We need a motorised butterfly valve that shuts off DN80 heating and chilled-water pipes in plant rooms. Installers now pair valves and drives themselves and get it wrong, so we want one unit, about 10,000 a year. It bolts between PN16 flanges (200 mm across, 8 x M16 on a 160 mm circle), 46 mm face to face. Water runs from -10 to 120 °C at up to 16 bar. The shut valve sees up to 3 bar across it, and either pipe must come off while the other stays full at that 3 bar. The drive must also come off with the pipe full, and must swap with others: ISO 5211 F05, 14 mm square standing 13 mm.

The drive has to give 40 Nm anywhere from -30 to 50 °C and take two to three minutes for the quarter turn, so pipes don't hammer. Supply is 100 to 240 V through a fixed cable: neutral, permanent live and one switched live, no earth. The fitter chooses whether the switched live opens or shuts. Without power the valve stays where it is. One person must then be able to free the drive with no more than 15 N, keep both hands free and turn the valve by hand. Its position should be readable across the room. Both end positions need setting on site, in steps of 5° or finer, and we must be able to limit the opening to half.

It gets splashed, so IP54, and somebody will tug the cable with 100 N. Pipes run side by side, so nothing may stick out wider than the flanges. Leave 50 mm for insulation between the flange rim and the drive, and stay within 300 mm above the pipe's centre line. Fitters hold it up with one hand while starting the bolts, so keep it under 7 kg.

## Design

**What the shut disc has to hold**

A 78 mm disc has 4,780 mm² of area. At 3 bar it carries 1.43 kN, and the stem takes that in bending. Pressure also pushes the stem out of the body: 254 mm² x 1.6 MPa = 407 N at 16 bar. That force must be held without the drive, because the drive comes off with the pipe full.

**One pipe off, the other still full**

A wafer body clamped by long bolts is lighter, but it loses its clamping when either pipe is removed. I use eight lugs, tapped M16 right through their 38 mm. Each flange is bolted from its own side and has up to 19 mm of thread, 1.2 diameters. The body is ductile iron. Its 13 mm ring sees 1.6 x 47 / 13 = 5.8 MPa of hoop stress, and roughly double where the stem bore passes.

**A seat that is also the gasket**

An offset disc on a separate seat ring suits higher pressures, but it needs more parts and loose gaskets. At 3 bar a centred disc in an EPDM liner should do, subject to the seat test. The disc's rim presses 0.5 mm into the liner. The liner wraps a tongue in the body, and its lips stand 1.5 mm proud of each face until the pipe flanges press them flush.

The stem passes through the disc and drives it by a 14 mm square. PTFE-lined bushes sit on both sides. At 3 bar the lower bush carries about 0.75 kN, 20.5 mm from the disc's hub, which gives 58 MPa in the 14 mm foot of the stem. Two O-rings seal the neck. Above them a circlip on the stem bears through a washer on a circlip in the body, so the stem stays in when the drive is off. To keep it from turning then, a 3 mm plate, the stem holder, fits over its square. Two of the drive's screws go up through the top pad into threads in the holder. While the drive is on, the same two screws hang the holder under the pad, beside the neck.

**Eighteen thousand to one, lying flat**

I choose a 24 mm brushless motor at 1,800 rpm. A quarter turn in 150 s is 0.1 rpm, so the ratio must be about 18,000. Six spur stages, each with a 12-tooth pinion, give 17,999. The pinions are shifted by 0.4 module to avoid undercut.

A planetary column above the stem would put the motor where the hand lever and pointer belong. A worm stage at perhaps 40% efficiency, with four spur stages at 90%, would leave 99 x 0.4 x 0.66 = 26 Nm from the same motor. Spur gears need only 40% overall: 5.5 mNm x 17,999 = 99 Nm before losses.

The train lies flat and runs back along the pipe. Laid across the pipe, the 141 mm from the stem to the housing's end would pass the flange's 100 mm radius. The last wheel turns only a quarter, so it is a 20-tooth sector. A full wheel, 50.4 mm in radius, would not fit behind the housing's front face, 35 mm from the stem.

**Stalling on purpose**

Limit switches would need setting, wiring and sealing. Instead a steel arm on the output runs into a solid stop at each end. The board limits the motor to 5.5 mNm and is to switch it off when it stalls, by firmware that isn't in the model yet. I estimate 52 to 67 Nm at the output with warm grease.

At 67 Nm the arm presses on a stop with about 1.9 kN at 35.5 mm radius. Friction under one screw is a poor way to hold that, so each stop has ten teeth that sit in V grooves in a steel plate. The grooves are 2.5° apart. Slackening the screw by 1¼ turns gives 0.875 mm of lift, which clears the 0.6 mm teeth. Each stop can move 50° inwards.

**Letting the drive go**

Pressing a button moves one gear and its pin down by 4.5 mm. Its pinion then clears the next wheel by 1 mm, while its own wheel keeps 0.8 mm of mesh on the motor side. Swung 10°, the button locks under a ledge, which leaves both hands free. The spring has seven active coils of 0.6 mm wire, about 1.4 N/mm, so it pushes back with 4 N at rest and 10 N pressed.

The lever sits on the output's square and lies in line with the disc, so it is also the pointer. The square shaft stands 10 mm above the lever to take a spanner.

**Mains beside water**

The motor and board have their own plastic module on top of the gearbox. A sponge cord seals its rim, foam seals its base and the button's pin, and O-rings seal the direction knob and the upper end of the gearbox output. The cable's cap is moulded onto 36.5 mm of jacket, and base and cover trap it, so a pull ends there. Each mains core is held by its terminal, and a tie on the board holds all three. There is no earth, so I ask for 6 mm between mains and low voltage on the board.

**What 10,000 a year asks of the shapes**

- Body: sand cast with draft from its mid-plane, then machined. The bores widen upwards so every bush enters from the top.
- Liner: compression moulded EPDM.
- Disc: investment cast stainless 304, with a broached square.
- Stem: turned stainless 420.
- Console and gearbox housing: die-cast aluminium A380, mostly 3 mm walls with draft.
- Gear plate, scale plate and clips: stamped steel.
- Stem holder: stamped from stainless 304, with two holes tapped M6.
- Sector, three slow gears, coupling, stops and stop arm: sintered steel, shaped in levels that a press can fill.
- Fast gears: the release gear is moulded in 42CrMo4. The first gear carries about 2 N on its wheel and 7 N on its pinion, so I chose acetal; its root stress and fatigue when hot are to be worked out.
- Module shells, button and knob: injection moulded in flame-retardant PC-ABS. The lever is glass-filled polyamide, the cable's cap TPU.
- Small metal pieces: release pin turned from stainless 420, motor pinion hobbed in brass, square shaft sawn from C45 bar, spring coiled from stainless wire.

Motor, cable, direction switch, bushes, axles, O-rings, circlips and screws are bought.

**Order of assembly**

Bushes and O-rings go into the body, then the folded liner, the disc, the stem and its retaining rings. On the gearbox housing I build the complete motor module first, so it can be run and insulation-tested before any gear but the motor's pinion goes in. Gears and spring follow from below, and the gear plate closes the box on sealant. Then come scale plate, stops, shaft, arm and coupling. The console, clips and lever finish the drive, and four M6 screws join it to the valve, two of them through the stem holder.

**Check against the brief**

- Flanges, length and F05 interface: met, with 8 x M16 on 160 mm, 2 x 23 = 46 mm and a 14 mm square standing 13 mm.
- 16 bar, -10 to 120 °C: body stress is 5.8 x 2 x 2.1 (the bore's notch) = 24 MPa, where ductile iron yields at 250; shell and seat to be tested.
- Either pipe off at 3 bar: the lug threads hold the other flange, with 0.3 MPa x 8,170 mm² / 8 = 0.3 kN on each where a class 4.6 M16 bears 35 kN, and the stem sees 58 MPa where it leaves the disc, against 345 MPa yield for annealed 420. Whether the liner stays tight on its tongue with one flange gone is to be tested. With 16 bar across the disc the stem's foot would reach about 310 MPa, and I do not rate it for that.
- Drive off with the pipe full: met for pressure, as 407 N on the 25 mm² shoulder of the stem's groove is only 16 MPa. Only friction then holds the disc's angle, because the body has no stop. If a pipe is off too, turning the bare stem would let 120 °C water out onto the fitter, so the stem holder grips the stem's square and is screwed to the top pad while the drive is away. Until it is on, friction alone holds the disc. That stays open: the valve needs a lock that acts before the drive lifts off.
- 40 Nm: estimated at 45 Nm in the cold; to be tested.
- Two to three minutes: 150 s at rated motor speed; the time at -30 °C, with stiff grease, is to be tested.
- End settings: met, 2.5° steps against 5°, and the opening can be cut to 40°, below the half at 45°.
- Choice of direction: the knob turns a switch that the controller reads; to be tested with its firmware.
- Supply: neutral, permanent live and switched live each have a terminal; running from 100 to 240 V is to be tested.
- Readable position: the lever turns with the disc; to be tested across a room.
- Release under 15 N: 10 N from the spring; friction in the seal, and in the teeth if the train is still wound up against a stop, to be tested. At a stall those teeth carry 5.5 mNm x 21 / 3.6 mm = 32 N; at 0.15 friction that adds 5 N in the teeth and about as much where the loaded pin slides in its holes. That makes 20 N and misses the 15 N, so the motor must back off after each stall.
- Turning by hand: missed with the lever alone. I guess 30 Nm to unseat the disc, which is 500 N on the 60 mm lever. The square shaft therefore takes a 16 mm spanner above the lever, with the lever in place; a 200 mm one, to be supplied with the valve but not in the model yet, needs 30 / 0.2 = 150 N. The 30 Nm is to be measured.
- Staying put without power: relies on seat friction and the motor's detent; to be tested.
- IP54 and the 100 N tug: to be tested. Under the gearbox, the output's lower bearing with 0.18 mm of play and the pins' holes with 0.05 mm face down and have only grease to seal them; if they leak, they need seals.
- Width: met. The body's lugs reach furthest, 86 mm from the centre line against the flange's 100 mm. On the drive it is the lever's end, at 69 mm.
- Insulation: met at the drive's foot, 58 mm from the flange rim against 50, but missed round the neck. The valve's own top pad leaves only 47 mm, the stem holder 44 mm and the foot screws 36 mm, so insulation would be cut back there, on the holder's side to 60 mm from the stem's axis. The buyer has still to say whether he takes that; if not, the neck must grow by 14 mm.
- Height: met, 256 mm above the pipe's centre line against 300.
- Mass: met, 6.2 kg against 7.

Two more weak spots remain. When stalled, the tooth flanks of the last two meshes carry an estimated 1,200 to 1,350 MPa, so those gears must be hardened, which isn't in the model yet. Their root stress and what the sintered grade can bear must be worked out before release, and they need an endurance test. The drive's temperature above 120 °C water in a 50 °C room also has to be measured.

design.py (build123d, millimetres) builds the pieces and their assembly, and ends with product, the parts list, where each made piece names the folder of its shop programs. Part 1 of 2:

FILE: design.py
"""Lug butterfly valve DN80 PN16 with a 40 Nm, 150 s mains actuator, drawn shut."""
from functools import cache
from math import acos, cos, degrees, dist, pi, prod, radians, sin, tan

from build123d import *


CUT = Mode.SUBTRACT
ON_AXIS = [(0, 0)]


def polar(r, angle, about=(0, 0)):
    return about[0] + r * cos(radians(angle)), about[1] + r * sin(radians(angle))


def paired(*points):
    """The points and their mirror images across the pipe's axis."""
    return [*points, *((x, -y, *r) for x, y, *r in reversed(points))]


# Valve: origin on the pipe's axis, which is x
PIPE_Z, TOP_Z = 96, 158
FACE_X, LUG_X, WEB_X = 23, 19, 15  # EN 558 series 20: 46 face to face
RING_R, RAISED_R, LUG_R, LUG_ROOT = 60, 58.5, 12, 14.5
BOLT_R, BOLT_D, LUGS = 80, 16, 8  # EN 1092-2 PN16 DN80: 8 x M16 on 160
LUG_ANGLES = [(k + 0.5) * 360 / LUGS for k in range(LUGS)]
NECK_Y, NECK_R, WEB_Z, TAG_X, TAG_Y, TAG_Z = 14, 6, (82, 87), 17.5, 12.5, (101, 131)
PAD_D, PAD_T, PAD_HOLE, RECESS_D, RECESS_T = 65, 11, 7, 35, 3  # ISO 5211 F05
F05 = [polar(25, a) for a in range(45, 360, 90)]
COLLAR_D, COLLAR_T = 37, 2  # left under the pad where the screw seats are cut
HOLDER_W, HOLDER_T, HOLDER_Y = 49, 3, 2 * F05[0][1]  # the stem holder hangs beside the neck on two of the drive's screws
SEAT_R, SEAT_X = 47, 18.5  # tongue that the liner wraps
LIP_R, LIP_X, MOUTH_R = 51, 24.5, 40  # the pipe flanges press the lips flush
DISC_R, DISC_Z, HUB_R, RIM_T, RIM_R, WING_T, SQUEEZE = 39, 34.5, 11.5, 5, 1.2, 10, 0.5
STEM_D, FOOT_D, STEM_PLAY, STEM_END = 18, 14, 0.08, -65
HEAD_AF, HEAD_H, FLAT_PLAY = 14, 13, 0.05  # ISO 5211 F05 square
DRIVE_Z, DRIVE_D, DRIVE_CORNER = (-34, 0), 16.8, 2.2  # square in the disc
FOOT_BORE, BORE_END, FOOT_BUSH_Z, FOOT_BUSH_L = 16, -66.5, -62.5, 15
BORE_D, BUSH_Z, BUSH_L, RELIEF_D, RELIEF_Z = 20, 50, 20, 20.5, 72  # the neck is wider above its bush, which goes in from the top
PACK_D, PACK_Z, PACK_BUSH_L, PACK_LEAD = 22, (123, 149.5), 10, 0.6  # stem seal: a bush on the shoulder, two O-rings, a bush flush with the top
SEAL_Z = [sum(PACK_Z) / 2 + side * 1.6 for side in (-1, 1)]
KEEP_D, KEEP_T, KEEP_W, SHIM_T = 26, 1.2, 1.3, 1  # a circlip on the stem, a washer and a circlip in the body keep the stem from blowing out
KEEP_GROOVES = [(17, PACK_Z[1] + 0.1), (27.2, PACK_Z[1] + 2.4)]  # DIN 471 18 and DIN 472 26: diameter, lower flank

# Actuator: origin on the stem's axis at the F05 face
TRAY_X, TRAY_Y, TRAY_Z, WALL = (-76, 39), 61.5, 24.5, 3
FOOT_X, FOOT_Y, FLARE_X, FLARE_Y, FOOT_T = (-37.5, 36.5), 49, (-61, 37.5), 55, 3.5
F05_BOSS_Z, SPIGOT_T, FOOT_HOLE, EAR_Z = 14, 2.5, 31, 36  # inside of the pedestal
DRAINS = paired((0, 41))  # let rain and sweat out of the pedestal
BOX_Z, DECK_Z, CEILING_Z = 29, 55, 52
BOX_X, BOX_Y = (-141, 35), 57.5
BOX = paired((BOX_X[1], BOX_Y, 4.5), (-126, BOX_Y, 4.5), (BOX_X[0], 31, 20))
CROWN = [(-142, 52.5, 53), (-58, DECK_Z, 59.5), (-33, DECK_Z, 60.5), (-32, DECK_Z, 56), (36, DECK_Z, 56)]  # x, edge, shoulder
WELL_X, WELL_Y = (-44.5, 31.5), 50
WELL = paired((WELL_X[1], 42, 3), (20, WELL_Y, 3), (-33.5, WELL_Y, 3), (WELL_X[0], 29, 3))
SLOT_X, SLOT_W, SLOT_Z, NOTCH_W = -131.5, 11, 49, 8
PLATE_T, PLATE_HOLE, SKIRT, SCALE_T = 2.5, 4.5, 1.8, 2  # the plate that shuts the gearbox from below
FLOOR_Z, SCALE_Z = BOX_Z + PLATE_T, CEILING_Z + SCALE_T
REAR_SCREWS, FRONT_SCREWS, TRAY_SCREWS = paired((-121.5, 50)), paired((27.5, 47.5)), paired((-69, 50))
PLATE_SCREWS, PLATE_SCREW_DEPTH = REAR_SCREWS + FRONT_SCREWS + TRAY_SCREWS, 15
PEGS, PEG_D, PEG_HOLE, SCALE_HOLE, SCALE_GAP = paired((23, 38)), 7, 7.2, 39, 0.4
SCALE_SCREWS, SCALE_SCREW_HOLE = [polar(24, a) for a in (60, 180, 300)], 3.4  # under the stop arm
CLIP_T, CLIP_W, CLIP_REACH, CLIP_PITCH, CLIP_HOLE, CLIP_SINK, CLIP_SCREW_DEPTH = 2, 10, 12, 10, 2.4, 4.7, 6
CLIPS = [(1.5, 62, 90), (1.5, -62, -90), (39, 47, 0), (39, -47, 0)]  # x, y, the way outward
WIDE_CLIPS = [(-46, 62, 90), (-46, -62, -90)]
CLIP_SCREWS = [c[:2] for c in CLIPS] + [(x + s * CLIP_PITCH / 2, y) for x, y, _ in WIDE_CLIPS for s in (-1, 1)]

# Output
TRAVEL = 90
SQUARE, SQUARE_PLAY, SHAFT_Z, GROOVE_W, GROOVE_T = 16, 0.15, (17, 87), 1, 0.5  # an ISO 5211 F05 stem may stand 16 high; the top takes a spanner above the lever
JOURNAL_D, JOURNAL_PLAY, BEARING_D, BEARING_FLANGE, BEARING_L, HUB_Z = 30, 0.18, 32, 37, 7, (28, 52)  # the play lets the polymer bushes shrink at -30 C
HUB_SEAL_D, HUB_SEAL_Z, UPSTAND_Z = 29.5, (48.3, 50.5), 55.4  # O-ring on the hub, in a collar that stands above the well's rim
HUB_END = [((JOURNAL_D - JOURNAL_PLAY) / 2, HUB_SEAL_Z[0] - 1), (HUB_SEAL_D / 2, HUB_SEAL_Z[0]), (HUB_SEAL_D / 2, HUB_Z[1] - 1), (HUB_SEAL_D / 2 - 0.15, HUB_Z[1])]
COUPLING_Z, SET_SCREW_Z = (1, 27.7), (22.5, 65.5)
STOP_R, STOP_FACE, STOP_SPAN, STOP_TOP, LOBE_TOP = (28, 42.5), 115, 26, 59.5, 58.5
STOP_AT, STOP_ANGLE, STOP_HOLE, STOP_RANGE = 34.5, STOP_FACE + STOP_SPAN / 2, 4.4, (-50, 2.5)  # each stop can be set 50 degrees in and one tooth out
STOPS = paired(polar(STOP_AT, STOP_ANGLE))
TOOTH_STEP, TOOTH_R, TOOTH_T, TOOTH_ANGLE = 2.5, (27.5, 43), 0.9, 60  # V grooves in the scale plate
STOP_TEETH, STOP_TOOTH_H = 10, 0.6
TOOTH_ANGLES = [STOP_ANGLE + STOP_RANGE[0] + TOOTH_STEP * (k - (STOP_TEETH - 1) / 2) for k in range(STOP_TEETH + round((STOP_RANGE[1] - STOP_RANGE[0]) / TOOTH_STEP))]
NUT_W, NUT_T, CHANNEL_W, CHANNEL_Z, CHANNEL_WALL, GUTTER_W = 7, 2.2, 8.4, 49, 1.8, 4  # the stops' nuts slide in channels, which also drain the well
ARM_R, LOBE_SPAN, ARM_Z, COLLAR_Z, BOSS_Z = 27.5, 12, 56, 61.7, 69
LEVER_R, LEVER_FLAT, LEVER_Z, GRIP_L, GRIP_W, GRIP_Z = 27, 24, (62, 77), 60, 18, (66, 75.5)
LEVER_SCREWS = [(-16.5, 0), (16.5, 0)]

# Gear train, 18,000 to 1. Each stage from the output: module, teeth of the wheel, backlash in modules
PINION, SHIFT = 12, 0.4
STAGES = [(1.5, 66, 0.1), (1, 60, 0.12), (0.7, 68, 0.15), (0.6, 66, 0.18), (0.6, 54, 0.2), (0.5, 56, 0.2)]
RATIO = prod(z / PINION for _, z, _ in STAGES)
BEARINGS = [195, 200, 118, 67, 10, -50]  # the way from each wheel to its pinion
AXES = [(0, 0)]
for (module, count, _), way in zip(STAGES, BEARINGS):
    AXES.append(polar(module * (count + PINION) / 2, way, AXES[-1]))
RELEASE, MOTOR = AXES[4], AXES[6]
WHEEL_Z = [(32.6, 41), (41.5, 46.5), (32.5, 38.5), (48, 51.5), (44, 46.5), (49, 51.5)]
PINION_Z = [None, (31.6, 41.5), (38.5, 47.2), (31.6, 48), (46.5, 51.5), (41.2, 49), (48.5, 52.5)]
AXLE_D = [None, 6, 4, 3, 3, 3, 2.3]
AXLE_GRIP, AXLE_SLIP = 0.02, 0.05  # pressed into the housing, slipping into the plate
AXLE_PLAY = [None, 0.05, 0.05, 0.05, 0.15, 0.15, -AXLE_GRIP]
SECTOR_TEETH = range(-18, 2)
END_PLAY, STROKE = 0.4, 4.5
TORQUE_LIMIT = 5.5  # mNm, where the board limits the motor's current: 52 to 67 Nm at the greased output, 45 in the cold
MOTOR_D, MOTOR_L, PILOT_D, MOTOR_HOLE = 24.4, 18, 8, 2.8
MOTOR_HOLES = [polar(8.5, BEARINGS[5] + a) for a in (90, -90)]
MOTOR_SCREWS = [(MOTOR[0] + x, MOTOR[1] + y) for x, y in MOTOR_HOLES]

# Motor module
MOD_X, MOD_Y, MOD_R, SEAM_Z, MOD_TOP, SKIN = (-141, -46.5), 33, 3, 75, 96, 2.2
MODULE = paired((MOD_X[1], MOD_Y, MOD_R), (MOD_X[0], MOD_Y, MOD_R))
STEP_X, STEP_H, SEAM_GAP = -119, 2, 0.2
BASE_WALL, CORD_D, CORD_SQUEEZE, RIM_GROOVE, TONGUE_T = 3.4, 2, 0.6, (1.6, 2.6), 1  # the cover's tongue presses a sponge cord in the base's groove (wide, deep)
CORD_Z = SEAM_Z - RIM_GROOVE[1]
MOD_SCREWS, MOD_HOLE = paired((-110, 26), (-54, 26)), 3.4
NOTCHES_X, PANEL_Y, PANEL_Z, NIB_Y = (-79.5, -75, -64.5, -53), (-28, -3), (68, 79), -11
CAP_X, CAP_Y, CAP_W, CAP_Z, CAP_WALL = (-149.5, -124.5), 14.5, 26, (67, 98), 3
CAP_GRIP, SILL_Z = CAP_W / 2 - 0.3, CAP_Z[0] + 2  # base and cover squeeze the soft cap, whose foot straddles the sill
CABLE_D, CABLE_X, CABLE_Z, BOOT_X, BOOT_D = 8, (-213, -140), 81, -183, (12, 15)
BUTTON = [(-100, 34.5, 2), (-100, 9.5, 2.5), (-89, 9.5, 2.5), (-83, 34.5, 2)]
BUTTON_Z = (89.5, 98)
POCKET_Z = BUTTON_Z[0] - STROKE
POCKET = [(-103.5, 40.5), (-100, 20.5), (-100, 9.3, 2.5), (-88, 9.3, 2.5), (-81.5, 40.5)]  # runs out through the side wall, with room for the button to swing
LOCK_TURN, LEDGE_X, LEDGE_Y, LEDGE_Z = 10, -100.3, 29.5, 92.7  # pressed home, the button swings under a ledge, where its sloping top holds it
ROD_D, SOCKET_D, KNURL_GRIP = AXLE_D[4], 5, 0.08  # pin that carries the release gear and pushes it out of mesh
ROD_Z = (BOX_Z - 0.5, PINION_Z[4][1], POCKET_Z - 3.5, BUTTON_Z[1] - 2.5)  # its tip, shoulders and top
FOAM_T, FOAM_ROOM, GASKET_X, GASKET_W = 1.5, 1, -116, 3  # seals under the module and on the pin
KNOB, KNOB_D, DIMPLE = (-56.5, -16), 10, (-89.5, 5)
GLAND_D, GLAND_Z = 12.3, (92.6, 94.6)  # room for the knob's O-ring
LEAD_Z, LEAD_ANGLE, KNOB_FLANGE_R = 91.5, 20, 7  # a cone leads the ring in, and a step on the knob's flange carries it past the cone
KNOB_FLANGE_Z = (LEAD_Z - 1.7, LEAD_Z - 0.2)
KNOB_TURN, KNOB_LUG_W, KNOB_LUG_R = 90, 4, (7.1, 9.5)  # a lug on the knob turns between two posts of the cover
BOARD_T, BOARD_X, BOARD_Y, SWITCH_W, SWITCH_H = 1.6, (-137, -50), 29.5, 10, 5
BOARD_TOP = SEAM_Z + BOARD_T
BOARD_PEGS, BOARD_PEG_D, BOARD_POST_D = [(-133, -6), (-64.5, -17)], 2, 3.8  # hold the board in place while it is wired

# Wiring. Each wire in the order of its pins: net, colour, amps
MAINS_CORES = [("N", "blue", 0.07), ("L", "brown", 0.07), ("L_CMD", "white", 0.002)]
MOTOR_LEADS = [("+12V", "red", 0.22), ("M_GND", "black", 0.22), ("M_RUN", "orange", 0.005), ("M_DIR", "purple", 0.005), ("PULSES", "grey", 0.001)]
TERMINAL, HEADER = (-115, -16), (-79.5, 10)  # middles of the mains terminal block and of the motor's JST PH header
CORE_RUNS, MOTOR_RUNS = (32, 12.5), (13, 46)  # free lengths on each side of the tie and of the fork
BOND_X = (BOOT_X + CAP_X[0] + CAP_WALL) / 2  # middle of the cap's grip on the jacket
TIE, TIE_SPAN, TIE_HOLE = (TERMINAL[0], 5), 7, 3  # a 2.5 cable tie holds the mains cores to the board
OUTLET_L, OUTLET_W, OUTLET_H, OUTLET_Z = 2, 7, 3, 13  # where the leads leave the motor
FORK, FORK_Z, FORK_T, FORK_W, FORK_SEAT, FORK_BARB = (-84, 18), 65, 1.5, 6.5, 3, 0.25  # the motor's lead snaps into a fork of the base
PASS, PASS_W = (-76, 25), 5  # notch in the board's edge for the motor's lead


def upward(faces):
    return Sketch([f if f.normal_at().Z > 0 else -f for f in faces])


def outline(corners, grow=0):
    """A polygon of (x, y) or (x, y, radius) corners."""
    with BuildSketch() as s:
        Polygon(*(c[:2] for c in corners), align=None)
        for x, y, *radius in corners:
            if radius:
                fillet(s.vertices().sort_by_distance((x, y, 0))[0], radius[0])
        if grow:
            offset(amount=grow)
    return upward(s.faces())


def rectangle(xs, ys, *radius):
    return outline([(xs[i], ys[j], *radius) for i, j in ((0, 0), (1, 0), (1, 1), (0, 1))])


def circles(places, d):
    with BuildSketch() as s:
        with Locations(*places):
            Circle(d / 2)
    return s.sketch


def diamond(flats, corner=0):
    with BuildSketch() as s:
        Rectangle(flats, flats, rotation=45)
        if corner:
            fillet(s.vertices(), corner)
    return s.sketch


def prism(sketch, z0, z1, draft=0, mode=Mode.ADD, plane=Plane.XY):
    """Extrudes a sketch from z0 to z1, up or down, narrowing by the draft."""
    solids = [Solid.extrude(f, (0, 0, z1 - z0)) for f in sketch.faces()]
    if draft:
        solids = [s.draft([f for f in s.faces() if abs(f.normal_at().Z) < 0.5], Plane.XY if z1 > z0 else -Plane.XY, draft) for s in solids]
    return add([s.moved(plane.location * Pos(0, 0, z0)) for s in solids], mode=mode)


def turned(profile, mode=Mode.ADD, place=Location()):
    """Revolves (r, z) corners about z."""
    return add(Solid.revolve(outline(profile).face().moved(Rot(90, 0, 0)), 360, Axis.Z).moved(place), mode=mode)


def drilled(places, d, z0, z1):
    """Blind holes that end in the drill's point."""
    for x, y in places:
        turned([(0, z0), (d / 2, z0), (d / 2, z1), (0, z1 + 0.3 * d * (1 if z1 > z0 else -1))], CUT, Pos(x, y))


# ---- Valve

@cache
def body_casting():
    with BuildSketch() as star:
        Circle(RING_R)
        with PolarLocations(0, LUGS, LUG_ANGLES[0]):
            add(outline(paired((BOLT_R + LUG_R, LUG_R - 1.2, LUG_R - 0.2), (RING_R - 5, LUG_ROOT))))
        fillet([v for v in star.vertices() if abs(dist((v.X, v.Y), (0, 0)) - RING_R) < 0.01 and abs(v.Y) > 1], 3)
    y, (low, high) = BOLT_R * sin(radians(LUG_ANGLES[0])), WEB_Z
    web = outline([(y, -low), (y, low), (NECK_Y - 1, high), (1 - NECK_Y, high), (-y, low), (-y, -low)])
    neck = outline(paired((WEB_X, NECK_Y - 0.3, NECK_R), (0, NECK_Y), (-WEB_X, NECK_Y - 0.3, NECK_R)))
    with BuildPart() as p:
        for side in (1, -1):
            prism(star.sketch, 0, side * LUG_X, 1, plane=Plane.YZ)
        fillet([e for e in p.edges() if abs(e.center().X) > LUG_X - 0.01], 1)
        for side in (1, -1):
            prism(web, 0, side * (WEB_X + 0.2), 1.5, plane=Plane.YZ)
            prism(circles(ON_AXIS, 2 * RAISED_R), side * LUG_X, side * FACE_X, 2, plane=Plane.YZ)
        on_web = [e for e in p.edges() if abs(abs(e.center().X) - WEB_X - 0.2) < 0.01]
        fillet([e for e in on_web if abs(e.center().Z) < BOLT_R or e.geom_type != GeomType.LINE], 2)
        prism(neck, -PIPE_Z, TOP_Z - PAD_T)
        prism(outline([(0, -PIPE_Z), (-20, 0.5 - PIPE_Z), (0, -PIPE_Z - 5), (20, 0.5 - PIPE_Z)]), -20, 20, mode=CUT, plane=Plane.XZ)  # draft on the foot
        prism(rectangle((-TAG_Y, TAG_Y), TAG_Z), 0, TAG_X, 1, plane=Plane.YZ)  # pad for the rating plate
    return p.part


def make_body():
    with BuildPart() as p:
        add(body_casting())
        prism(circles(ON_AXIS, PAD_D), TOP_Z - PAD_T, TOP_Z)
        prism(circles(ON_AXIS, COLLAR_D), TOP_Z - PAD_T - COLLAR_T, TOP_Z - PAD_T)
        turned(paired((0, FACE_X), (LIP_R, FACE_X), (LIP_R, SEAT_X), (SEAT_R, SEAT_X)), CUT, Rot(0, 90, 0))
        prism(circles([polar(BOLT_R, a) for a in LUG_ANGLES], BOLT_D), -FACE_X, FACE_X, mode=CUT, plane=Plane.YZ)
        prism(circles(ON_AXIS, RECESS_D), TOP_Z - RECESS_T, TOP_Z, mode=CUT)
        prism(circles(F05, PAD_HOLE), TOP_Z - PAD_T, TOP_Z, mode=CUT)
        for d, z0, z1 in ((FOOT_BORE, BORE_END, 0), (BORE_D, 0, TOP_Z), (RELIEF_D, RELIEF_Z, TOP_Z), (KEEP_D, PACK_Z[1], TOP_Z), (*KEEP_GROOVES[1], KEEP_GROOVES[1][1] + KEEP_W)):
            prism(circles(ON_AXIS, d), z0, z1, mode=CUT)
        turned([(0, PACK_Z[0] - 0.3 * PACK_D), (PACK_D / 2, PACK_Z[0]), (PACK_D / 2, PACK_Z[1] - PACK_LEAD), (PACK_D / 2 + PACK_LEAD, PACK_Z[1]), (0, PACK_Z[1])], CUT)
    return p.part


def make_liner():
    bore, flat = DISC_R - SQUEEZE, DISC_Z - SQUEEZE
    with BuildPart() as p:
        turned(paired((bore, 6), (MOUTH_R, LIP_X, 1), (LIP_R, LIP_X, 1), (LIP_R, SEAT_X), (SEAT_R, SEAT_X)), place=Rot(0, 90, 0))
        prism(circles(ON_AXIS, BORE_D), MOUTH_R, BUSH_Z - 0.5)  # collar that keys into the stem's bore
        for side, d in ((1, STEM_D), (-1, FOOT_D)):
            turned([(0, side * flat), (18.5, side * flat), (23, side * (MOUTH_R + 0.5)), (0, side * (MOUTH_R + 0.5))])  # flat for the disc's hub
            prism(circles(ON_AXIS, d - 2 * SQUEEZE), 0, side * LIP_R, mode=CUT)
    return p.part


def disc_blank(stock=0):
    with BuildSketch() as section:
        add(outline([(WING_T / 2, 0), (RIM_T / 2, DISC_R + 1), (-RIM_T / 2, DISC_R + 1), (-WING_T / 2, 0), (-RIM_T / 2, -DISC_R - 1), (RIM_T / 2, -DISC_R - 1)]))
        Circle(HUB_R)
        fillet([v for v in section.vertices() if 5 < abs(v.Y) < HUB_R], 2)
    with BuildPart() as p:
        prism(section.sketch, -DISC_Z - stock, DISC_Z + stock)
        Sphere(DISC_R + stock, mode=Mode.INTERSECT)
        fillet([e for e in p.edges() if abs(e.center().Y) > DISC_R - 1 and abs(e.center().X) > 1], RIM_R + 1.5 * stock)  # the rim rides onto the liner
    return p.part


def make_disc():
    with BuildPart() as p:
        add(disc_blank())
        drilled(ON_AXIS, STEM_D, DISC_Z, DRIVE_Z[1] - 1)
        prism(diamond(FOOT_D, DRIVE_CORNER), -DISC_Z, DRIVE_Z[1], mode=CUT)
    return p.part


def make_stem():
    r, foot, drive, top = (STEM_D - STEM_PLAY) / 2, (FOOT_D - STEM_PLAY) / 2, DRIVE_D / 2, TOP_Z + HEAD_H
    with BuildPart() as p:
        turned([(0, STEM_END), (foot - 1, STEM_END), (foot, STEM_END + 2), (foot, DRIVE_Z[0]), (drive, DRIVE_Z[0] + 2), (drive, DRIVE_Z[1]),
                (r, DRIVE_Z[1] + 3), (r, top - 1), (r - 1, top), (0, top)])
        root, flank = KEEP_GROOVES[0]
        prism(circles(ON_AXIS, 2 * STEM_D) - circles(ON_AXIS, root), flank, flank + KEEP_W, mode=CUT)
        prism(rectangle((-GROOVE_W / 2, GROOVE_W / 2), (-STEM_D, STEM_D)), top - GROOVE_T, top, mode=CUT)  # groove in line with the disc
        for flats, z0, z1 in ((FOOT_D, *DRIVE_Z), (HEAD_AF, TOP_Z, top)):
            prism(circles(ON_AXIS, 2 * STEM_D) - diamond(flats - FLAT_PLAY), z0, z1, mode=CUT)
    return p.part


def make_stem_holder():
    """With the drive away, it lies on the pad and keeps the stem's square from turning."""
    half = HOLDER_W / 2
    with BuildPart() as p:
        prism(rectangle((-half, half), (-half, half), 6), 0, HOLDER_T)
        prism(diamond(HEAD_AF + 0.2), 0, HOLDER_T, mode=CUT)
        prism(circles(F05[:2], 6), 0, HOLDER_T, mode=CUT)  # M6, for use on the pad
        prism(circles(F05[2:], 6.6), 0, HOLDER_T, mode=CUT)  # to hang it under the pad
        prism(circles([(0, -HOLDER_Y)], COLLAR_D + 0.6), 0, HOLDER_T, mode=CUT)  # clears the neck
    return p.part


# ---- Console and gearbox

def clip_outline(wide, reach=CLIP_REACH):
    half = (CLIP_W + CLIP_PITCH * wide) / 2
    return outline(paired((CLIP_W / 2, half, CLIP_W / 2 - 0.1), (-reach, half, 1.2)))


def clip_holes(wide):
    return paired((0, CLIP_PITCH / 2)) if wide else ON_AXIS


def make_clip(wide=False):
    with BuildPart() as p:
        prism(clip_outline(wide), 0, CLIP_T)
        with Locations(*((*at, CLIP_T) for at in clip_holes(wide))):
            CounterSinkHole(CLIP_HOLE / 2, CLIP_SINK / 2, counter_sink_angle=90)
    return p.part


def make_wide_clip():
    return make_clip(True)


def frustum(z0, z1, inset=0):
    """The pedestal between two heights, inset by its wall."""
    def section(z):
        x0, x1, y = (a + (b - a) * z / TRAY_Z for a, b in zip((*FOOT_X, FOOT_Y), (*FLARE_X, FLARE_Y)))
        return rectangle((x0 + 1.4 * inset, x1 - inset), (inset - y, y - inset), 1.5).moved(Pos(0, 0, z))
    return loft([section(z0), section(z1)], ruled=True, mode=Mode.PRIVATE)


def tray_room(mode=Mode.ADD):
    return prism(rectangle((TRAY_X[0] - 10, TRAY_X[1] - WALL + 0.2), (WALL - TRAY_Y, TRAY_Y - WALL), 2), DECK_Z, BOX_Z, 1.5, mode)


@cache
def console_casting():
    with BuildPart() as room:
        add(frustum(FOOT_T, BOX_Z, WALL))
        prism(circles(F05, 12.5), FOOT_T, F05_BOSS_Z, 2, CUT)
        for x, y in F05:  # ribs from the bosses to the walls
            prism(rectangle((x - 1.6, x + 1.6), (y, y * 3.2)), FOOT_T, F05_BOSS_Z - 2, 2, CUT)
    with BuildPart() as p:
        prism(rectangle(TRAY_X, (-TRAY_Y, TRAY_Y), 1.5), DECK_Z, TRAY_Z, 1)
        for wide, clips in enumerate((CLIPS, WIDE_CLIPS)):
            for x, y, way in clips:
                prism(clip_outline(wide, 6).moved(Location((x, y), way)), DECK_Z, EAR_Z, 1.5)
        add(frustum(0, TRAY_Z))
        tray_room(CUT)
        add(room.part, mode=CUT)
        prism(circles(ON_AXIS, RECESS_D - 0.1), 0, -SPIGOT_T, 2)
        prism(circles(ON_AXIS, FOOT_HOLE + 0.6), FOOT_T, -SPIGOT_T, 2.5, CUT)
    return p.part


def make_console():
    with BuildPart() as p:
        add(console_casting())
        prism(circles(F05, 6), 0, F05_BOSS_Z, mode=CUT)  # ISO 5211 F05: 4 x M6 on 50
        prism(circles(TRAY_SCREWS, PLATE_HOLE), TRAY_Z, BOX_Z, mode=CUT)
        prism(circles(DRAINS, PLATE_HOLE), 0, FOOT_T, mode=CUT)
        drilled(CLIP_SCREWS, 2, DECK_Z, DECK_Z - CLIP_SCREW_DEPTH)
    return p.part


def crown(drop=0):
    """All under the gearbox's top, whose shoulders rise toward the module."""
    sections = [Plane.YZ.offset(x) * outline([(60, 0), *((y, z - drop) for y, z in ((60, edge), (WELL_Y, edge), (MOD_Y, high), (-MOD_Y, high), (-WELL_Y, edge), (-60, edge))), (-60, 0)])
                for x, edge, high in CROWN[:3]]
    with BuildPart() as p:
        loft(sections, ruled=True)
        prism(rectangle((CROWN[2][0], 40), (-60, 60)), 0, DECK_Z - drop)
    return p.part


def bracket_slot(mode=Mode.ADD):
    return prism(rectangle((BOX_X[0] - 5, SLOT_X), (-SLOT_W / 2, SLOT_W / 2), 1.5), BOX_Z, SLOT_Z, 3, mode)


def axle_top(k):
    return max(WHEEL_Z[k][1], PINION_Z[k][1]) + END_PLAY


def stop_track(side, width, beyond=0):
    """The arc along which an end stop is set, longer at both ends by some degrees."""
    low, high = STOP_ANGLE + STOP_RANGE[0] - beyond, STOP_ANGLE + STOP_RANGE[1] + beyond
    with BuildSketch() as s:
        SlotArc(Edge.make_three_point_arc(*(polar(STOP_AT, side * a) for a in (low, (low + high) / 2, high))), width)
    return upward(s.faces())


def channels(z0, z1, wall=0):
    """Cuts the nuts' channels, and from each a gutter that leaves the well under a clip."""
    x, half = CLIPS[0][0], GUTTER_W / 2 + wall
    for side in (1, -1):
        prism(stop_track(side, CHANNEL_W + 2 * wall, 3), z0, z1, 3, CUT)
        prism(rectangle((x - half, x + half), (side * STOP_AT, side * TRAY_Y)), z0 if wall else DECK_Z, z1, 3, CUT)


@cache
def housing_casting():
    top = DECK_Z + 7
    with BuildPart() as room:
        prism(outline(BOX, -WALL + 0.2), BOX_Z, top, 1.5)
        add(crown(2.4), mode=Mode.INTERSECT)
        prism(rectangle((BOX_X[0], 0), (-MOD_Y - WALL - 1, MOD_Y + WALL + 1)), top, CEILING_Z, 4, CUT)
        prism(outline(paired((40, 62), (-32, 62), (WELL_X[0] - 3.5, 30, 3))), top, CEILING_Z - 2.5, 4, CUT)
        prism(rectangle((BOX_X[0] - 5, SLOT_X + WALL + 0.3), (-SLOT_W / 2 - WALL - 0.3, SLOT_W / 2 + WALL + 0.3), 4), top, BOX_Z, 1.5, CUT)
        for x, y in REAR_SCREWS:
            prism(outline([(x + 4.6, y * 1.3), (x + 4.6, y * 0.91, 3.8), (x - 1.2, y * 0.91, 4.2), (x - 16, y * 1.08), (x - 16, y * 1.3)]), top, BOX_Z, 1.5, CUT)
        for x, y in TRAY_SCREWS:
            prism(rectangle((x - 4.6, x + 4.6), (y * 0.91, y * 1.3), 4.2), top, BOX_Z, 1.5, CUT)
        for x, y in FRONT_SCREWS:
            prism(rectangle((x - 4.6, x + 15), (y - 4.6, y + 4.6), 4.2), top, BOX_Z, 1.5, CUT)
        prism(circles(ON_AXIS, BEARING_D + 8), CEILING_Z, WHEEL_Z[0][1] + 1.3, 2, CUT)
        prism(circles(SCALE_SCREWS, 7.5) + [rectangle((0, 24), (-2, 2)).rotate(Axis.Z, a) for a in (60, 180, 300)], CEILING_Z, WHEEL_Z[0][1] + 3.5, 2, CUT)
        channels(CEILING_Z, CHANNEL_Z - CHANNEL_WALL, CHANNEL_WALL + 0.3)
        for k in (1, 2):
            prism(circles([AXES[k]], AXLE_D[k] + 5.5), CEILING_Z, axle_top(k), 3, CUT)
    with BuildPart() as p:
        prism(outline(BOX), BOX_Z, top, 1)
        add(crown(), mode=Mode.INTERSECT)
        add(room.part, mode=CUT)
        prism(outline(BOX, -SKIRT), BOX_Z, FLOOR_Z, 3, CUT)
        prism(outline(WELL, 0.5), top, CEILING_Z, 3, CUT)
        prism(rectangle((BOX_X[0] - 5, 0), (-MOD_Y - 0.4, MOD_Y + 0.4)), top, DECK_Z, 3, CUT)
        prism(circles(REAR_SCREWS, 10.5), DECK_Z, CEILING_Z + 0.6, 5, CUT)
        prism(circles(PEGS, PEG_D), CEILING_Z, SCALE_Z, 3)
        prism(circles(ON_AXIS, SCALE_HOLE - 1), CEILING_Z, UPSTAND_Z, 3)
        prism(circles(ON_AXIS, JOURNAL_D + 0.6), UPSTAND_Z, HUB_SEAL_Z[1], 3, CUT)
        channels(CEILING_Z, CHANNEL_Z)
        bracket_slot(CUT)
    return p.part


def make_housing():
    with BuildPart() as p:
        add(housing_casting())
        prism(circles(ON_AXIS, BEARING_D), FLOOR_Z, HUB_SEAL_Z[1], mode=CUT)
        for places, d in ((SCALE_SCREWS, 3), (MOD_SCREWS, MOD_HOLE), (MOTOR_SCREWS, MOTOR_HOLE), ([MOTOR], PILOT_D), ([RELEASE], SOCKET_D),
                          *(([AXES[k]], AXLE_D[k] - AXLE_GRIP) for k in (1, 2, 3, 5))):
            prism(circles(places, d), FLOOR_Z, DECK_Z, mode=CUT)
        drilled(PLATE_SCREWS, 4, FLOOR_Z, FLOOR_Z + PLATE_SCREW_DEPTH)
    return p.part


def gear_plate_outline():
    return outline(BOX, -SKIRT - 0.4) - rectangle((BOX_X[0] - 5, SLOT_X - 1.5), (-NOTCH_W / 2, NOTCH_W / 2), 2)


def make_gear_plate():
    with BuildPart() as p:
        prism(gear_plate_outline(), 0, PLATE_T)
        for places, d in ((ON_AXIS, BEARING_D), (PLATE_SCREWS, PLATE_HOLE), *(([AXES[k]], AXLE_D[k] + AXLE_SLIP) for k in range(1, 6))):
            prism(circles(places, d), 0, PLATE_T, mode=CUT)
    return p.part


def vee(depth):
    """A radial V along x, its point below z = 0, with round ends."""
    half = depth * tan(radians(TOOTH_ANGLE / 2))
    with BuildPart() as p:
        prism(outline([(-half, 0), (0, -depth), (half, 0)]), *TOOTH_R, plane=Plane.YZ)
        for r in TOOTH_R:
            turned([(0, -depth), (half, 0), (0, 0)], place=Pos(r, 0))
    return p.part


def make_scale_plate():
    groove = vee(TOOTH_T)
    with BuildPart() as p:
        prism(outline(WELL, -SCALE_GAP), 0, SCALE_T)
        for holes in (circles(ON_AXIS, SCALE_HOLE), circles(PEGS, PEG_HOLE), circles(SCALE_SCREWS, SCALE_SCREW_HOLE), stop_track(1, STOP_HOLE), stop_track(-1, STOP_HOLE)):
            prism(holes, 0, SCALE_T, mode=CUT)
        with Locations(*(Location((0, 0, SCALE_T), side * a) for a in TOOTH_ANGLES for side in (1, -1))):
            add(groove, mode=CUT)
    return p.part


# ---- Gears and output

def teeth(stage, pinion, which=None):
    """Involute teeth at 20 degrees with round roots; a tooth of the pinion and a gap of the wheel face each other. which: the teeth of a sector."""
    m, z, backlash = STAGES[stage]
    z, shift, thin, phase = (PINION, SHIFT, 0, 180) if pinion else (z, -SHIFT, backlash, 180 / z)
    angle = radians(20)
    base, tip, root = m * z / 2 * cos(angle), m * (z / 2 + 1 + shift), m * (z / 2 - 1.25 + shift)
    low = max(base, root + m / 4)

    def at(k, side, r):
        roll = acos(min(base / r, 1))
        half = (pi / 2 + 2 * shift * tan(angle) - thin) / z + tan(angle) - angle - tan(roll) + roll
        return polar(r, BEARINGS[stage] + phase + 360 * k / z + side * degrees(half))

    edges = [Edge.make_line((0, 0), at(k, -1, low)) for k in (which[0], which[-1] + 1)] if which else []
    for k in which or range(z):
        edges += [Edge.make_three_point_arc(*(at(k, side, r) for r in (low, 0.6 * low + 0.4 * tip, tip))) for side in (-1, 1)]
        edges += [Edge.make_line(at(k, -1, tip), at(k, 1, tip)), Edge.make_three_point_arc(at(k, 1, low), at(k + 0.5, 0, root), at(k + 1, -1, low))]
    return upward([Face(Wire.combine(edges)[0])])


def stacked(levels, hole, z0=0):
    """A piece of levels (outline, from, to) round one hole."""
    with BuildPart() as p:
        for sketch, low, high in levels:
            prism(sketch, low - z0, high - z0)
        prism(hole, -100, 100, mode=CUT)
    return p.part


@cache
def gear_levels(k):
    levels = [(teeth(k - 1, True), *PINION_Z[k])] + ([(teeth(k, False), *WHEEL_Z[k])] if k < 6 else [])
    return levels + ([(circles(ON_AXIS, AXLE_D[k] + 5), FLOOR_Z + 0.1, WHEEL_Z[k][0])] if k == 2 else [])


def make_gear(k):
    return stacked(gear_levels(k), circles(ON_AXIS, AXLE_D[k] + AXLE_PLAY[k]), FLOOR_Z)


def make_first_gear():
    bore, low, run = (AXLE_D[5] + AXLE_PLAY[5]) / 2, PINION_Z[5][0] - FLOOR_Z, WHEEL_Z[5][1] - 7 - FLOOR_Z
    with BuildPart() as p:
        add(make_gear(5))
        prism(circles(ON_AXIS, 6), low, 0.1, 1)  # stand-off
        turned([(0, 0), (bore + 0.15, 0), (bore, run), (0, run)], CUT)
    return p.part


def sector_levels(stock=0):
    with BuildSketch() as s:
        add(teeth(0, False, SECTOR_TEETH))
        Circle(BEARING_FLANGE / 2 + 0.5)
        fillet([v for v in s.vertices() if 0 < dist((v.X, v.Y), (0, 0)) < BEARING_FLANGE and abs(v.Y) > 0.01], 5)
    return [(s.sketch, *WHEEL_Z[0]), (circles(ON_AXIS, JOURNAL_D - JOURNAL_PLAY + 2 * stock), *HUB_Z)]


def make_sector():
    with BuildPart() as p:
        add(stacked(sector_levels(), diamond(SQUARE + SQUARE_PLAY), FLOOR_Z))
        turned([*HUB_END, (JOURNAL_D, HUB_END[-1][1]), (JOURNAL_D, HUB_END[0][1])], CUT, Pos(0, 0, -FLOOR_Z))
    return p.part


def cross_hole(z, d=5):
    """For a set screw onto a flat of the square shaft."""
    return add(Solid.make_cylinder(d / 2, 20, Plane((0, 0, z), z_dir=(1, 1, 0))), mode=CUT)


def coupling_socket(past=0):
    with BuildPart() as p:
        prism(diamond(HEAD_AF + 0.1), COUPLING_Z[0] - past, SHAFT_Z[0])  # ISO 5211 F05 socket
        prism(diamond(SQUARE + SQUARE_PLAY), SHAFT_Z[0], COUPLING_Z[1] + past)
    return p.part


def coupling_blank():
    with BuildPart() as p:
        prism(circles(ON_AXIS, JOURNAL_D), *COUPLING_Z)
        add(coupling_socket(), mode=CUT)
    return p.part


def make_coupling():
    with BuildPart() as p:
        add(coupling_blank())
        cross_hole(SET_SCREW_Z[0])
    return p.part


def make_square_shaft():
    length = SHAFT_Z[1] - SHAFT_Z[0]
    with BuildPart() as p:
        Box(SQUARE, SQUARE, length, align=(Align.CENTER, Align.CENTER, Align.MIN))
        with Locations((0, 0, length)):
            Box(2 * SQUARE, GROOVE_W, 2 * GROOVE_T, rotation=(0, 0, 45), mode=CUT)  # groove in line with the disc
    return p.part


def arm_levels():
    with BuildSketch() as lobes:
        Circle(ARM_R)
        for face, way in ((-STOP_FACE, 1), (STOP_FACE - TRAVEL, -1)):
            add(outline([(0, 0), (*polar(STOP_R[1], face), 1), (*polar(STOP_R[1] + 1.5, face + way * LOBE_SPAN), 3), polar(ARM_R - 0.5, face + way * 62)]))
    with BuildSketch() as boss:
        Circle(JOURNAL_D / 2)
        SlotOverall(40, 8)
    return [(circles(ON_AXIS, JOURNAL_D - 1), HUB_Z[1], ARM_Z), (lobes.sketch, ARM_Z, LOBE_TOP),
            (circles(ON_AXIS, 2 * ARM_R - 3.5), LOBE_TOP, COLLAR_Z), (boss.sketch, COLLAR_Z, BOSS_Z)]


def make_stop_arm():
    with BuildPart() as p:
        add(stacked(arm_levels(), diamond(SQUARE + SQUARE_PLAY)))
        prism(circles(LEVER_SCREWS, 3), ARM_Z, BOSS_Z, mode=CUT)
        cross_hole(SET_SCREW_Z[1])
    return p.part


def stop_outline():
    return outline(paired((*polar(STOP_R[1], STOP_SPAN / 2), 1), (*polar(STOP_R[0] + 0.8, STOP_SPAN / 2), 1)))


def make_end_stop():
    tooth, height = vee(TOOTH_T - 0.1), STOP_TOP - SCALE_Z
    with BuildPart() as p:
        with PolarLocations(0, STOP_TEETH, -TOOTH_STEP * (STOP_TEETH - 1) / 2, TOOTH_STEP * STOP_TEETH):
            add(tooth)
        prism(stop_outline(), -STOP_TOOTH_H, 0, mode=Mode.INTERSECT)
        prism(stop_outline(), 0, height)
        prism(circles([(STOP_AT, 0)], STOP_HOLE), -STOP_TOOTH_H, height, mode=CUT)
    return p.part


def lever_outlines(inset=0):
    with BuildSketch() as head:
        Circle(LEVER_R - inset)
        add(rectangle((inset - LEVER_FLAT, LEVER_FLAT - inset), (-2 * LEVER_R, LEVER_FLAT - inset)), mode=Mode.INTERSECT)
    with BuildSketch() as grip:
        Circle(LEVER_R - inset - 0.6)
        with Locations((0, -GRIP_L / 2)):
            SlotCenterToCenter(GRIP_L, GRIP_W - 2 * inset, rotation=90)
        fillet([v for v in grip.vertices() if -LEVER_R < v.Y < -1], 16 + inset)
        add(rectangle((-LEVER_R, LEVER_R), (-13.5, LEVER_R)), mode=CUT)
    return head.sketch, grip.sketch


def make_lever():
    low, top = LEVER_Z
    (head, grip), (head_room, grip_room) = lever_outlines(), lever_outlines(2.4)
    window = outline([(4.5, 17.5, 1.5), (4.5, 13.5, 1.5), (9.5, 13.5, 1), (13.5, 9.5, 1), (13.5, 5.5, 1.5), (17.5, 5.5, 1.5), (17.5, 13, 3), (13, 17.5, 3)])
    with BuildPart() as room:
        prism(head_room, low, top - 3, 1)
        prism(diamond(SQUARE + 4.5), top, BOSS_Z + 0.3, 1, CUT)
        prism(circles(LEVER_SCREWS, 10.5), top, BOSS_Z, 1, CUT)
    with BuildPart() as p:
        prism(head, GRIP_Z[0], top, 1)
        prism(head, GRIP_Z[0], low, 1)
        prism(grip, *GRIP_Z, 1)
        add(room.part, mode=CUT)
        ribs = [rectangle((x - 0.65, x + 0.65), (-2 * GRIP_L, 0)) for x in (-2.2, 2.2)]
        prism(grip_room - circles(ON_AXIS, 2 * LEVER_R) - ribs, GRIP_Z[0], GRIP_Z[1] - 2.6, 1, CUT)
        prism(diamond(SQUARE + 0.3), top, BOSS_Z, 0.6, CUT)
        prism(rectangle((-8.5, 8.5), (-8.5, 8.5)), top, top - 1.5, mode=CUT)  # shallow second square round the shaft's end
        for side in (window, window.mirror(Plane.YZ)):
            for angle in (0, 180):
                prism(side.rotate(Axis.Z, angle), top - 3, top, mode=CUT)
        prism(rectangle((-3.5, 3.5), (-22, -19), 1.4) + circles([(0, 19)], 3), top, top - 1.5, mode=CUT)
        prism(circles(LEVER_SCREWS, 6.2), top, BOSS_Z + 3, 1, CUT)
        prism(circles(LEVER_SCREWS, 3.4), BOSS_Z, top, mode=CUT)
    return p.part


# ---- Motor module

def cap_notch(z0, z1, mode=CUT):
    return prism(rectangle((MOD_X[0] - 5, CAP_X[1] - 0.2), (CAP_Y - CAP_GRIP, CAP_Y + CAP_GRIP)), z0, z1, 1, mode)


def rear_panel(z0, z1):
    return prism(rectangle((MOD_X[0] - 0.5, MOD_X[0] + 1.5), PANEL_Y), z0, z1, 1)


def gasket_outline(grow=0):
    return outline(paired((MOD_X[1] - 0.35, MOD_Y - 0.35, 4), (GASKET_X, MOD_Y - 0.35, 4)), grow)


def make_base_gasket():
    with BuildPart() as p:
        prism(gasket_outline() - gasket_outline(-GASKET_W), 0, FOAM_T)
    return p.part


def rim_band(width):
    """A band along the middle of the base's wall."""
    return outline(MODULE, (width - BASE_WALL) / 2) - outline(MODULE, -(width + BASE_WALL) / 2)


def lead_fork():
    """Two prongs with a lead-in, and barbs over a round seat. The slit below lets them spring."""
    throat, top, floor = FORK_SEAT / 2 - FORK_BARB, FORK_Z + 3.5, DECK_Z + 2
    with BuildSketch() as slit:
        Polygon((0, floor + 1), (throat - 0.2, floor + 1), (throat, FORK_Z), (throat, top - 1.5), (throat + 0.8, top), (0, top), align=None)
        mirror(about=Plane.YZ)
        fillet(slit.vertices().group_by(Axis.Y)[0], 0.8)
        add(circles([(0, FORK_Z)], FORK_SEAT))
    with BuildPart() as p:
        prism(rectangle((-FORK_W / 2, FORK_W / 2), (-FORK_T / 2, FORK_T / 2)), floor, top, 0.7)
        prism(upward(slit.faces()), -FORK_T, FORK_T, mode=CUT, plane=Plane.XZ)
    return p.part.moved(Pos(*FORK))


def make_base():
    with BuildPart() as room:
        prism(rectangle((MOD_X[0] + BASE_WALL, MOD_X[1] - BASE_WALL), (BASE_WALL - MOD_Y, MOD_Y - BASE_WALL), 1), SEAM_Z, DECK_Z + 2, 1)
        prism(rectangle((MOD_X[0] - 5, STEP_X + 2), (-40, 40)), DECK_Z, DECK_Z + STEP_H + 2, 3, CUT)
        for x, y in MOD_SCREWS:  # ribs round the screws carry the board
            xs, ys = (x - 2, x + 2 if x < RELEASE[0] else 0), (y * 0.92, y * 2)
            prism(outline([(xs[0], ys[0], 1.9), (xs[1], ys[0], 1.9), (xs[1], ys[1]), (xs[0], ys[1])], 1.5) - rectangle(xs, ys, 1.9), DECK_Z, SEAM_Z, 0.7, CUT)
    with BuildPart() as p:
        prism(outline(MODULE), SEAM_Z, DECK_Z, 1)
        rear_panel(SEAM_Z, PANEL_Z[0])
        prism(outline([(MOD_X[0] + 1, SEAM_Z), (MOD_X[0] - 2, SEAM_Z), (MOD_X[0] - 1.9, SEAM_Z - 4), (MOD_X[0] + 1, PANEL_Z[0])]),
              -NIB_Y - 1.5, -NIB_Y + 1.5, plane=Plane.XZ)  # the nib runs up to the seam
        prism(rectangle((MOD_X[0] - 5, STEP_X), (-40, 40)), DECK_Z, DECK_Z + STEP_H, 3, CUT)
        add(room.part, mode=CUT)
        add(lead_fork())
        prism(circles(BOARD_PEGS, BOARD_POST_D), DECK_Z + 2, SEAM_Z, 0.7)
        prism(circles(BOARD_PEGS, BOARD_PEG_D), SEAM_Z, BOARD_TOP + 1.5, 5)
        prism(rim_band(RIM_GROOVE[0]), SEAM_Z, CORD_Z, 1, CUT)
        for places, d in ((MOD_SCREWS, MOD_HOLE), ([MOTOR], MOTOR_D + 1), ([RELEASE], SOCKET_D + 1)):
            prism(circles(places, d), DECK_Z, DECK_Z + 2, mode=CUT)
        prism(rectangle((GASKET_X - 0.2, 0), (-40, 40)) - gasket_outline(-GASKET_W - 0.1), DECK_Z, DECK_Z + FOAM_ROOM, mode=CUT)
        cap_notch(SEAM_Z, SILL_Z)
    return p.part


def bevelled(drop):
    """All under the cover's top, whose long edges are bevelled."""
    y, z = MOD_Y - drop / 4, MOD_TOP - drop
    return prism(outline([(y + 2, 0), (y + 2, z - 3), (y - 4.5, z), (4.5 - y, z), (-y - 2, z - 3), (-y - 2, 0)]), MOD_X[0] - 5, 0, mode=Mode.INTERSECT, plane=Plane.YZ)


def make_cover():
    low, tip = SEAM_Z + SEAM_GAP, CORD_Z + CORD_D - CORD_SQUEEZE
    post = rectangle((KNOB_LUG_W / 2, KNOB_LUG_W / 2 + 2), (KNOB_LUG_R[0], KNOB_LUG_R[1] + 0.5))
    with BuildPart() as pocket:
        prism(outline(POCKET, 0.6), MOD_TOP, POCKET_Z, 1)
        prism(rectangle((MOD_X[0], LEDGE_X), (LEDGE_Y, 2 * MOD_Y)), LEDGE_Z, MOD_TOP, 1, CUT)
    with BuildPart() as room:
        prism(outline(MODULE, -SKIN), low, MOD_TOP, 1)
        bevelled(SKIN)
        prism(outline(POCKET, 2.6), MOD_TOP, POCKET_Z - 2, 1, CUT)
        prism(circles(MOD_SCREWS, 6.4), MOD_TOP, BOARD_TOP, 0.6, CUT)
        prism(circles([KNOB], GLAND_D + 3.2), LEAD_Z, MOD_TOP, mode=CUT)
        for side in (post, post.mirror(Plane.YZ).rotate(Axis.Z, KNOB_TURN)):
            prism(side.moved(Pos(*KNOB)), LEAD_Z - 1.4, MOD_TOP, mode=CUT)
    with BuildPart() as p:
        prism(outline(MODULE), low, MOD_TOP, 1)
        bevelled(0)
        fillet([e for f in p.faces() if abs(f.normal_at().Z) < 0.1 for e in f.edges() if e.bounding_box().min.Z > MOD_TOP - 5], 1.5)
        rear_panel(low, PANEL_Z[1])
        add(room.part, mode=CUT)
        prism(rim_band(TONGUE_T), tip, low)
        add(pocket.part, mode=CUT)
        prism(circles([RELEASE], ROD_D + 0.8), POCKET_Z - 2, POCKET_Z, mode=CUT)
        prism(circles([KNOB], KNOB_D + 0.3), GLAND_Z[1], MOD_TOP, mode=CUT)
        prism(circles([KNOB], GLAND_D), *GLAND_Z, mode=CUT)
        prism(circles([KNOB], GLAND_D), GLAND_Z[0], LEAD_Z, -LEAD_ANGLE, CUT)
        prism(circles(MOD_SCREWS, 2.4), BOARD_TOP, MOD_TOP - SKIN - 1, 0.5, CUT)
        for x, side in ((x, side) for x in NOTCHES_X for side in (1, -1)):  # seats for the clips of an add-on switch
            prism(rectangle((x - 1.8, x + 1.8), (side * (MOD_Y - 1.5), side * 40)), MOD_TOP, MOD_TOP - 7, 1, CUT)
            prism(rectangle((x - 1.2, x + 1.2), (side * (MOD_Y - 1), side * 40)), MOD_TOP, MOD_TOP - 16, 1, CUT)
        with Locations((*DIMPLE, MOD_TOP + 5.2)):
            Sphere(6, mode=CUT)
        cap_notch(tip, MOD_TOP)
    return p.part


def cap_room(mode=CUT):
    half = CAP_W / 2 - CAP_WALL
    return prism(rectangle((CAP_Y - half, CAP_Y + half), (CAP_Z[0] + CAP_WALL, CAP_Z[1] - 4.5), 2), CAP_X[1] + 1, CAP_X[0] + CAP_WALL, 1, mode, Plane.YZ)


def make_cable_cap():
    along = Pos(0, CAP_Y, CABLE_Z) * Rot(0, 90, 0)
    with BuildPart() as p:
        for side in (1, -1):
            prism(rectangle(CAP_X, CAP_Z, 1.5), -CAP_Y, -CAP_Y + side * CAP_W / 2, 1, plane=Plane.XZ)
        fillet([e for e in p.edges() if abs(abs(e.center().Y - CAP_Y) - CAP_W / 2) < 0.01], 1)
        for side in (1, -1):  # ribs that catch behind the cover's wall, and a groove over the base's sill
            flank = -CAP_Y + side * CAP_W / 2
            prism(rectangle((MOD_X[0] + SKIN + 0.4, MOD_X[0] + SKIN + 3), (SEAM_Z + 0.3, MOD_TOP - SKIN - 0.3)), flank - side / 2, flank + 2 * side, 1, plane=Plane.XZ)
            prism(rectangle((MOD_X[0] - 0.3, MOD_X[0] + BASE_WALL + 0.5), (DECK_Z, SILL_Z - 0.3)), flank, -CAP_Y, 1, CUT, Plane.XZ)
        turned([(0, BOOT_X), (BOOT_D[0] / 2, BOOT_X, 1), (BOOT_D[1] / 2, CAP_X[0] - 2, 4), (BOOT_D[1] / 2 + 3.5, CAP_X[0] + 0.5), (0, CAP_X[0] + 0.5)], place=along)
        for k in range(4):
            x, root = BOOT_X + 3 + 3 * k, BOOT_D[0] / 2 - 0.6 + 0.15 * k
            turned([(root, x), (BOOT_D[1] / 2, x - 0.1), (BOOT_D[1] / 2, x + 1.2), (root, x + 1.1)], CUT, along)
        cap_room()
        prism(circles([(CAP_Y, CABLE_Z)], CABLE_D), *CABLE_X, mode=CUT, plane=Plane.YZ)
    return p.part

def make_button():
    low, top = BUTTON_Z
    y = BUTTON[0][1]

    def roof(drop):
        prism(outline([(0, 0), (y + 1, 0), (y + 1, top - 2.2 - drop), (y - 10, top - drop), (0, top - 1.5 - drop)]), MOD_X[0], 0, mode=Mode.INTERSECT, plane=Plane.YZ)

    with BuildPart() as room:
        prism(outline(BUTTON, -1.6), low, top, 1)
        roof(1.8)
        prism(rectangle((MOD_X[0], RELEASE[0] + 3.5), (RELEASE[1] - 3.5, RELEASE[1] + 3.5), 3.3), top, low, 1, CUT)
    with BuildPart() as p:
        prism(outline(BUTTON), low, top, 1)
        roof(0)
        add(room.part, mode=CUT)
        prism(circles([RELEASE], ROD_D - KNURL_GRIP), low, ROD_Z[3], mode=CUT)
    return p.part


def make_release_pin():
    r, body, (tip, low, high, top) = ROD_D / 2, (SOCKET_D - AXLE_SLIP) / 2, ROD_Z
    with BuildPart() as p:
        turned([(0, tip), (r - 0.4, tip), (r, tip + 0.4), (r, low), (body, low), (body, high), (r, high), (r, top - 0.4), (r - 0.4, top), (0, top)])
    return p.part


def make_knob():
    r, step, (low, under), foot = KNOB_D / 2, GLAND_D / 2 - 0.2, KNOB_FLANGE_Z, BOARD_TOP + SWITCH_H + 0.4
    with BuildPart() as p:
        turned([(0, foot), (1.9, foot), (2.1, GLAND_Z[0]), (3.4, GLAND_Z[0]), (3.5, low), (KNOB_FLANGE_R, low), (KNOB_FLANGE_R, under),
                (step, under), (step, GLAND_Z[0]), (r, GLAND_Z[0]), (r - 0.05, MOD_TOP + 0.2), (0, MOD_TOP + 0.2)])
        prism(rectangle((-1.6, 1.6), (-0.65, 0.65)), foot - 2.7, foot)
        prism(rectangle((-KNOB_LUG_W / 2, KNOB_LUG_W / 2), (r, KNOB_LUG_R[1])), low, under)
        prism(rectangle((-3, 3), (-0.5, 0.5)) + rectangle((-0.5, 0.5), (-2, 2)), MOD_TOP - 1, MOD_TOP + 0.2, mode=CUT)
    return p.part


BOARD = [(BOARD_X[1], -BOARD_Y, 1), (BOARD_X[1], BOARD_Y, 1),
         *((PASS[0] + side * PASS_W / 2, y, 2) for side, y in ((1, BOARD_Y), (1, PASS[1] - PASS_W / 2), (-1, PASS[1] - PASS_W / 2), (-1, BOARD_Y))),
         (CAP_X[1] + 1.5, BOARD_Y, 1), (CAP_X[1] + 1.5, -2, 1), (BOARD_X[0], -2, 1), (BOARD_X[0], -BOARD_Y, 1)]
BOARD_HOLES = [*((at, MOD_HOLE) for at in MOD_SCREWS), (RELEASE, 7.6), *((at, BOARD_PEG_D + 0.4) for at in BOARD_PEGS),
               *(((TIE[0] + side * TIE_SPAN / 2, TIE[1]), TIE_HOLE) for side in (1, -1))]


def make_board():
    with BuildPart() as p:
        prism(outline(BOARD), 0, BOARD_T)
        for at, d in BOARD_HOLES:
            prism(circles([at], d), 0, BOARD_T, mode=CUT)
    return p.part


# ---- Spring and bought parts

SPRING_D, SPRING_WIRE, SPRING_L, SPRING_FREE = 5.5, 0.6, WHEEL_Z[4][0] - 0.5 - FLOOR_Z, 15


def make_sleeve(bore, d, length, flange=0):
    with BuildPart() as p:
        prism(circles(ON_AXIS, d), 0, length)
        if flange:
            prism(circles(ON_AXIS, flange), 0, 1)
        if bore:
            prism(circles(ON_AXIS, bore), 0, length, mode=CUT)
    return p.part


def make_spring():
    return make_sleeve(SPRING_D - 2 * SPRING_WIRE, SPRING_D, SPRING_L)


def make_axle(d):
    r, length = d / 2, DECK_Z - BOX_Z
    with BuildPart() as p:
        turned([(0, 0), (r - 0.3, 0), (r, 0.5), (r, length), (0, length)])
    return p.part


def make_circlip(bore, d):
    with BuildPart() as p:
        prism(circles(ON_AXIS, d) - circles(ON_AXIS, bore) - rectangle((0, d), (-1.5, 1.5)), 0, KEEP_T)  # without its eyes
    return p.part


def make_square_nut():
    with BuildPart() as p:
        prism(rectangle(*[(-NUT_W / 2, NUT_W / 2)] * 2) - circles(ON_AXIS, 4), 0, NUT_T)
    return p.part
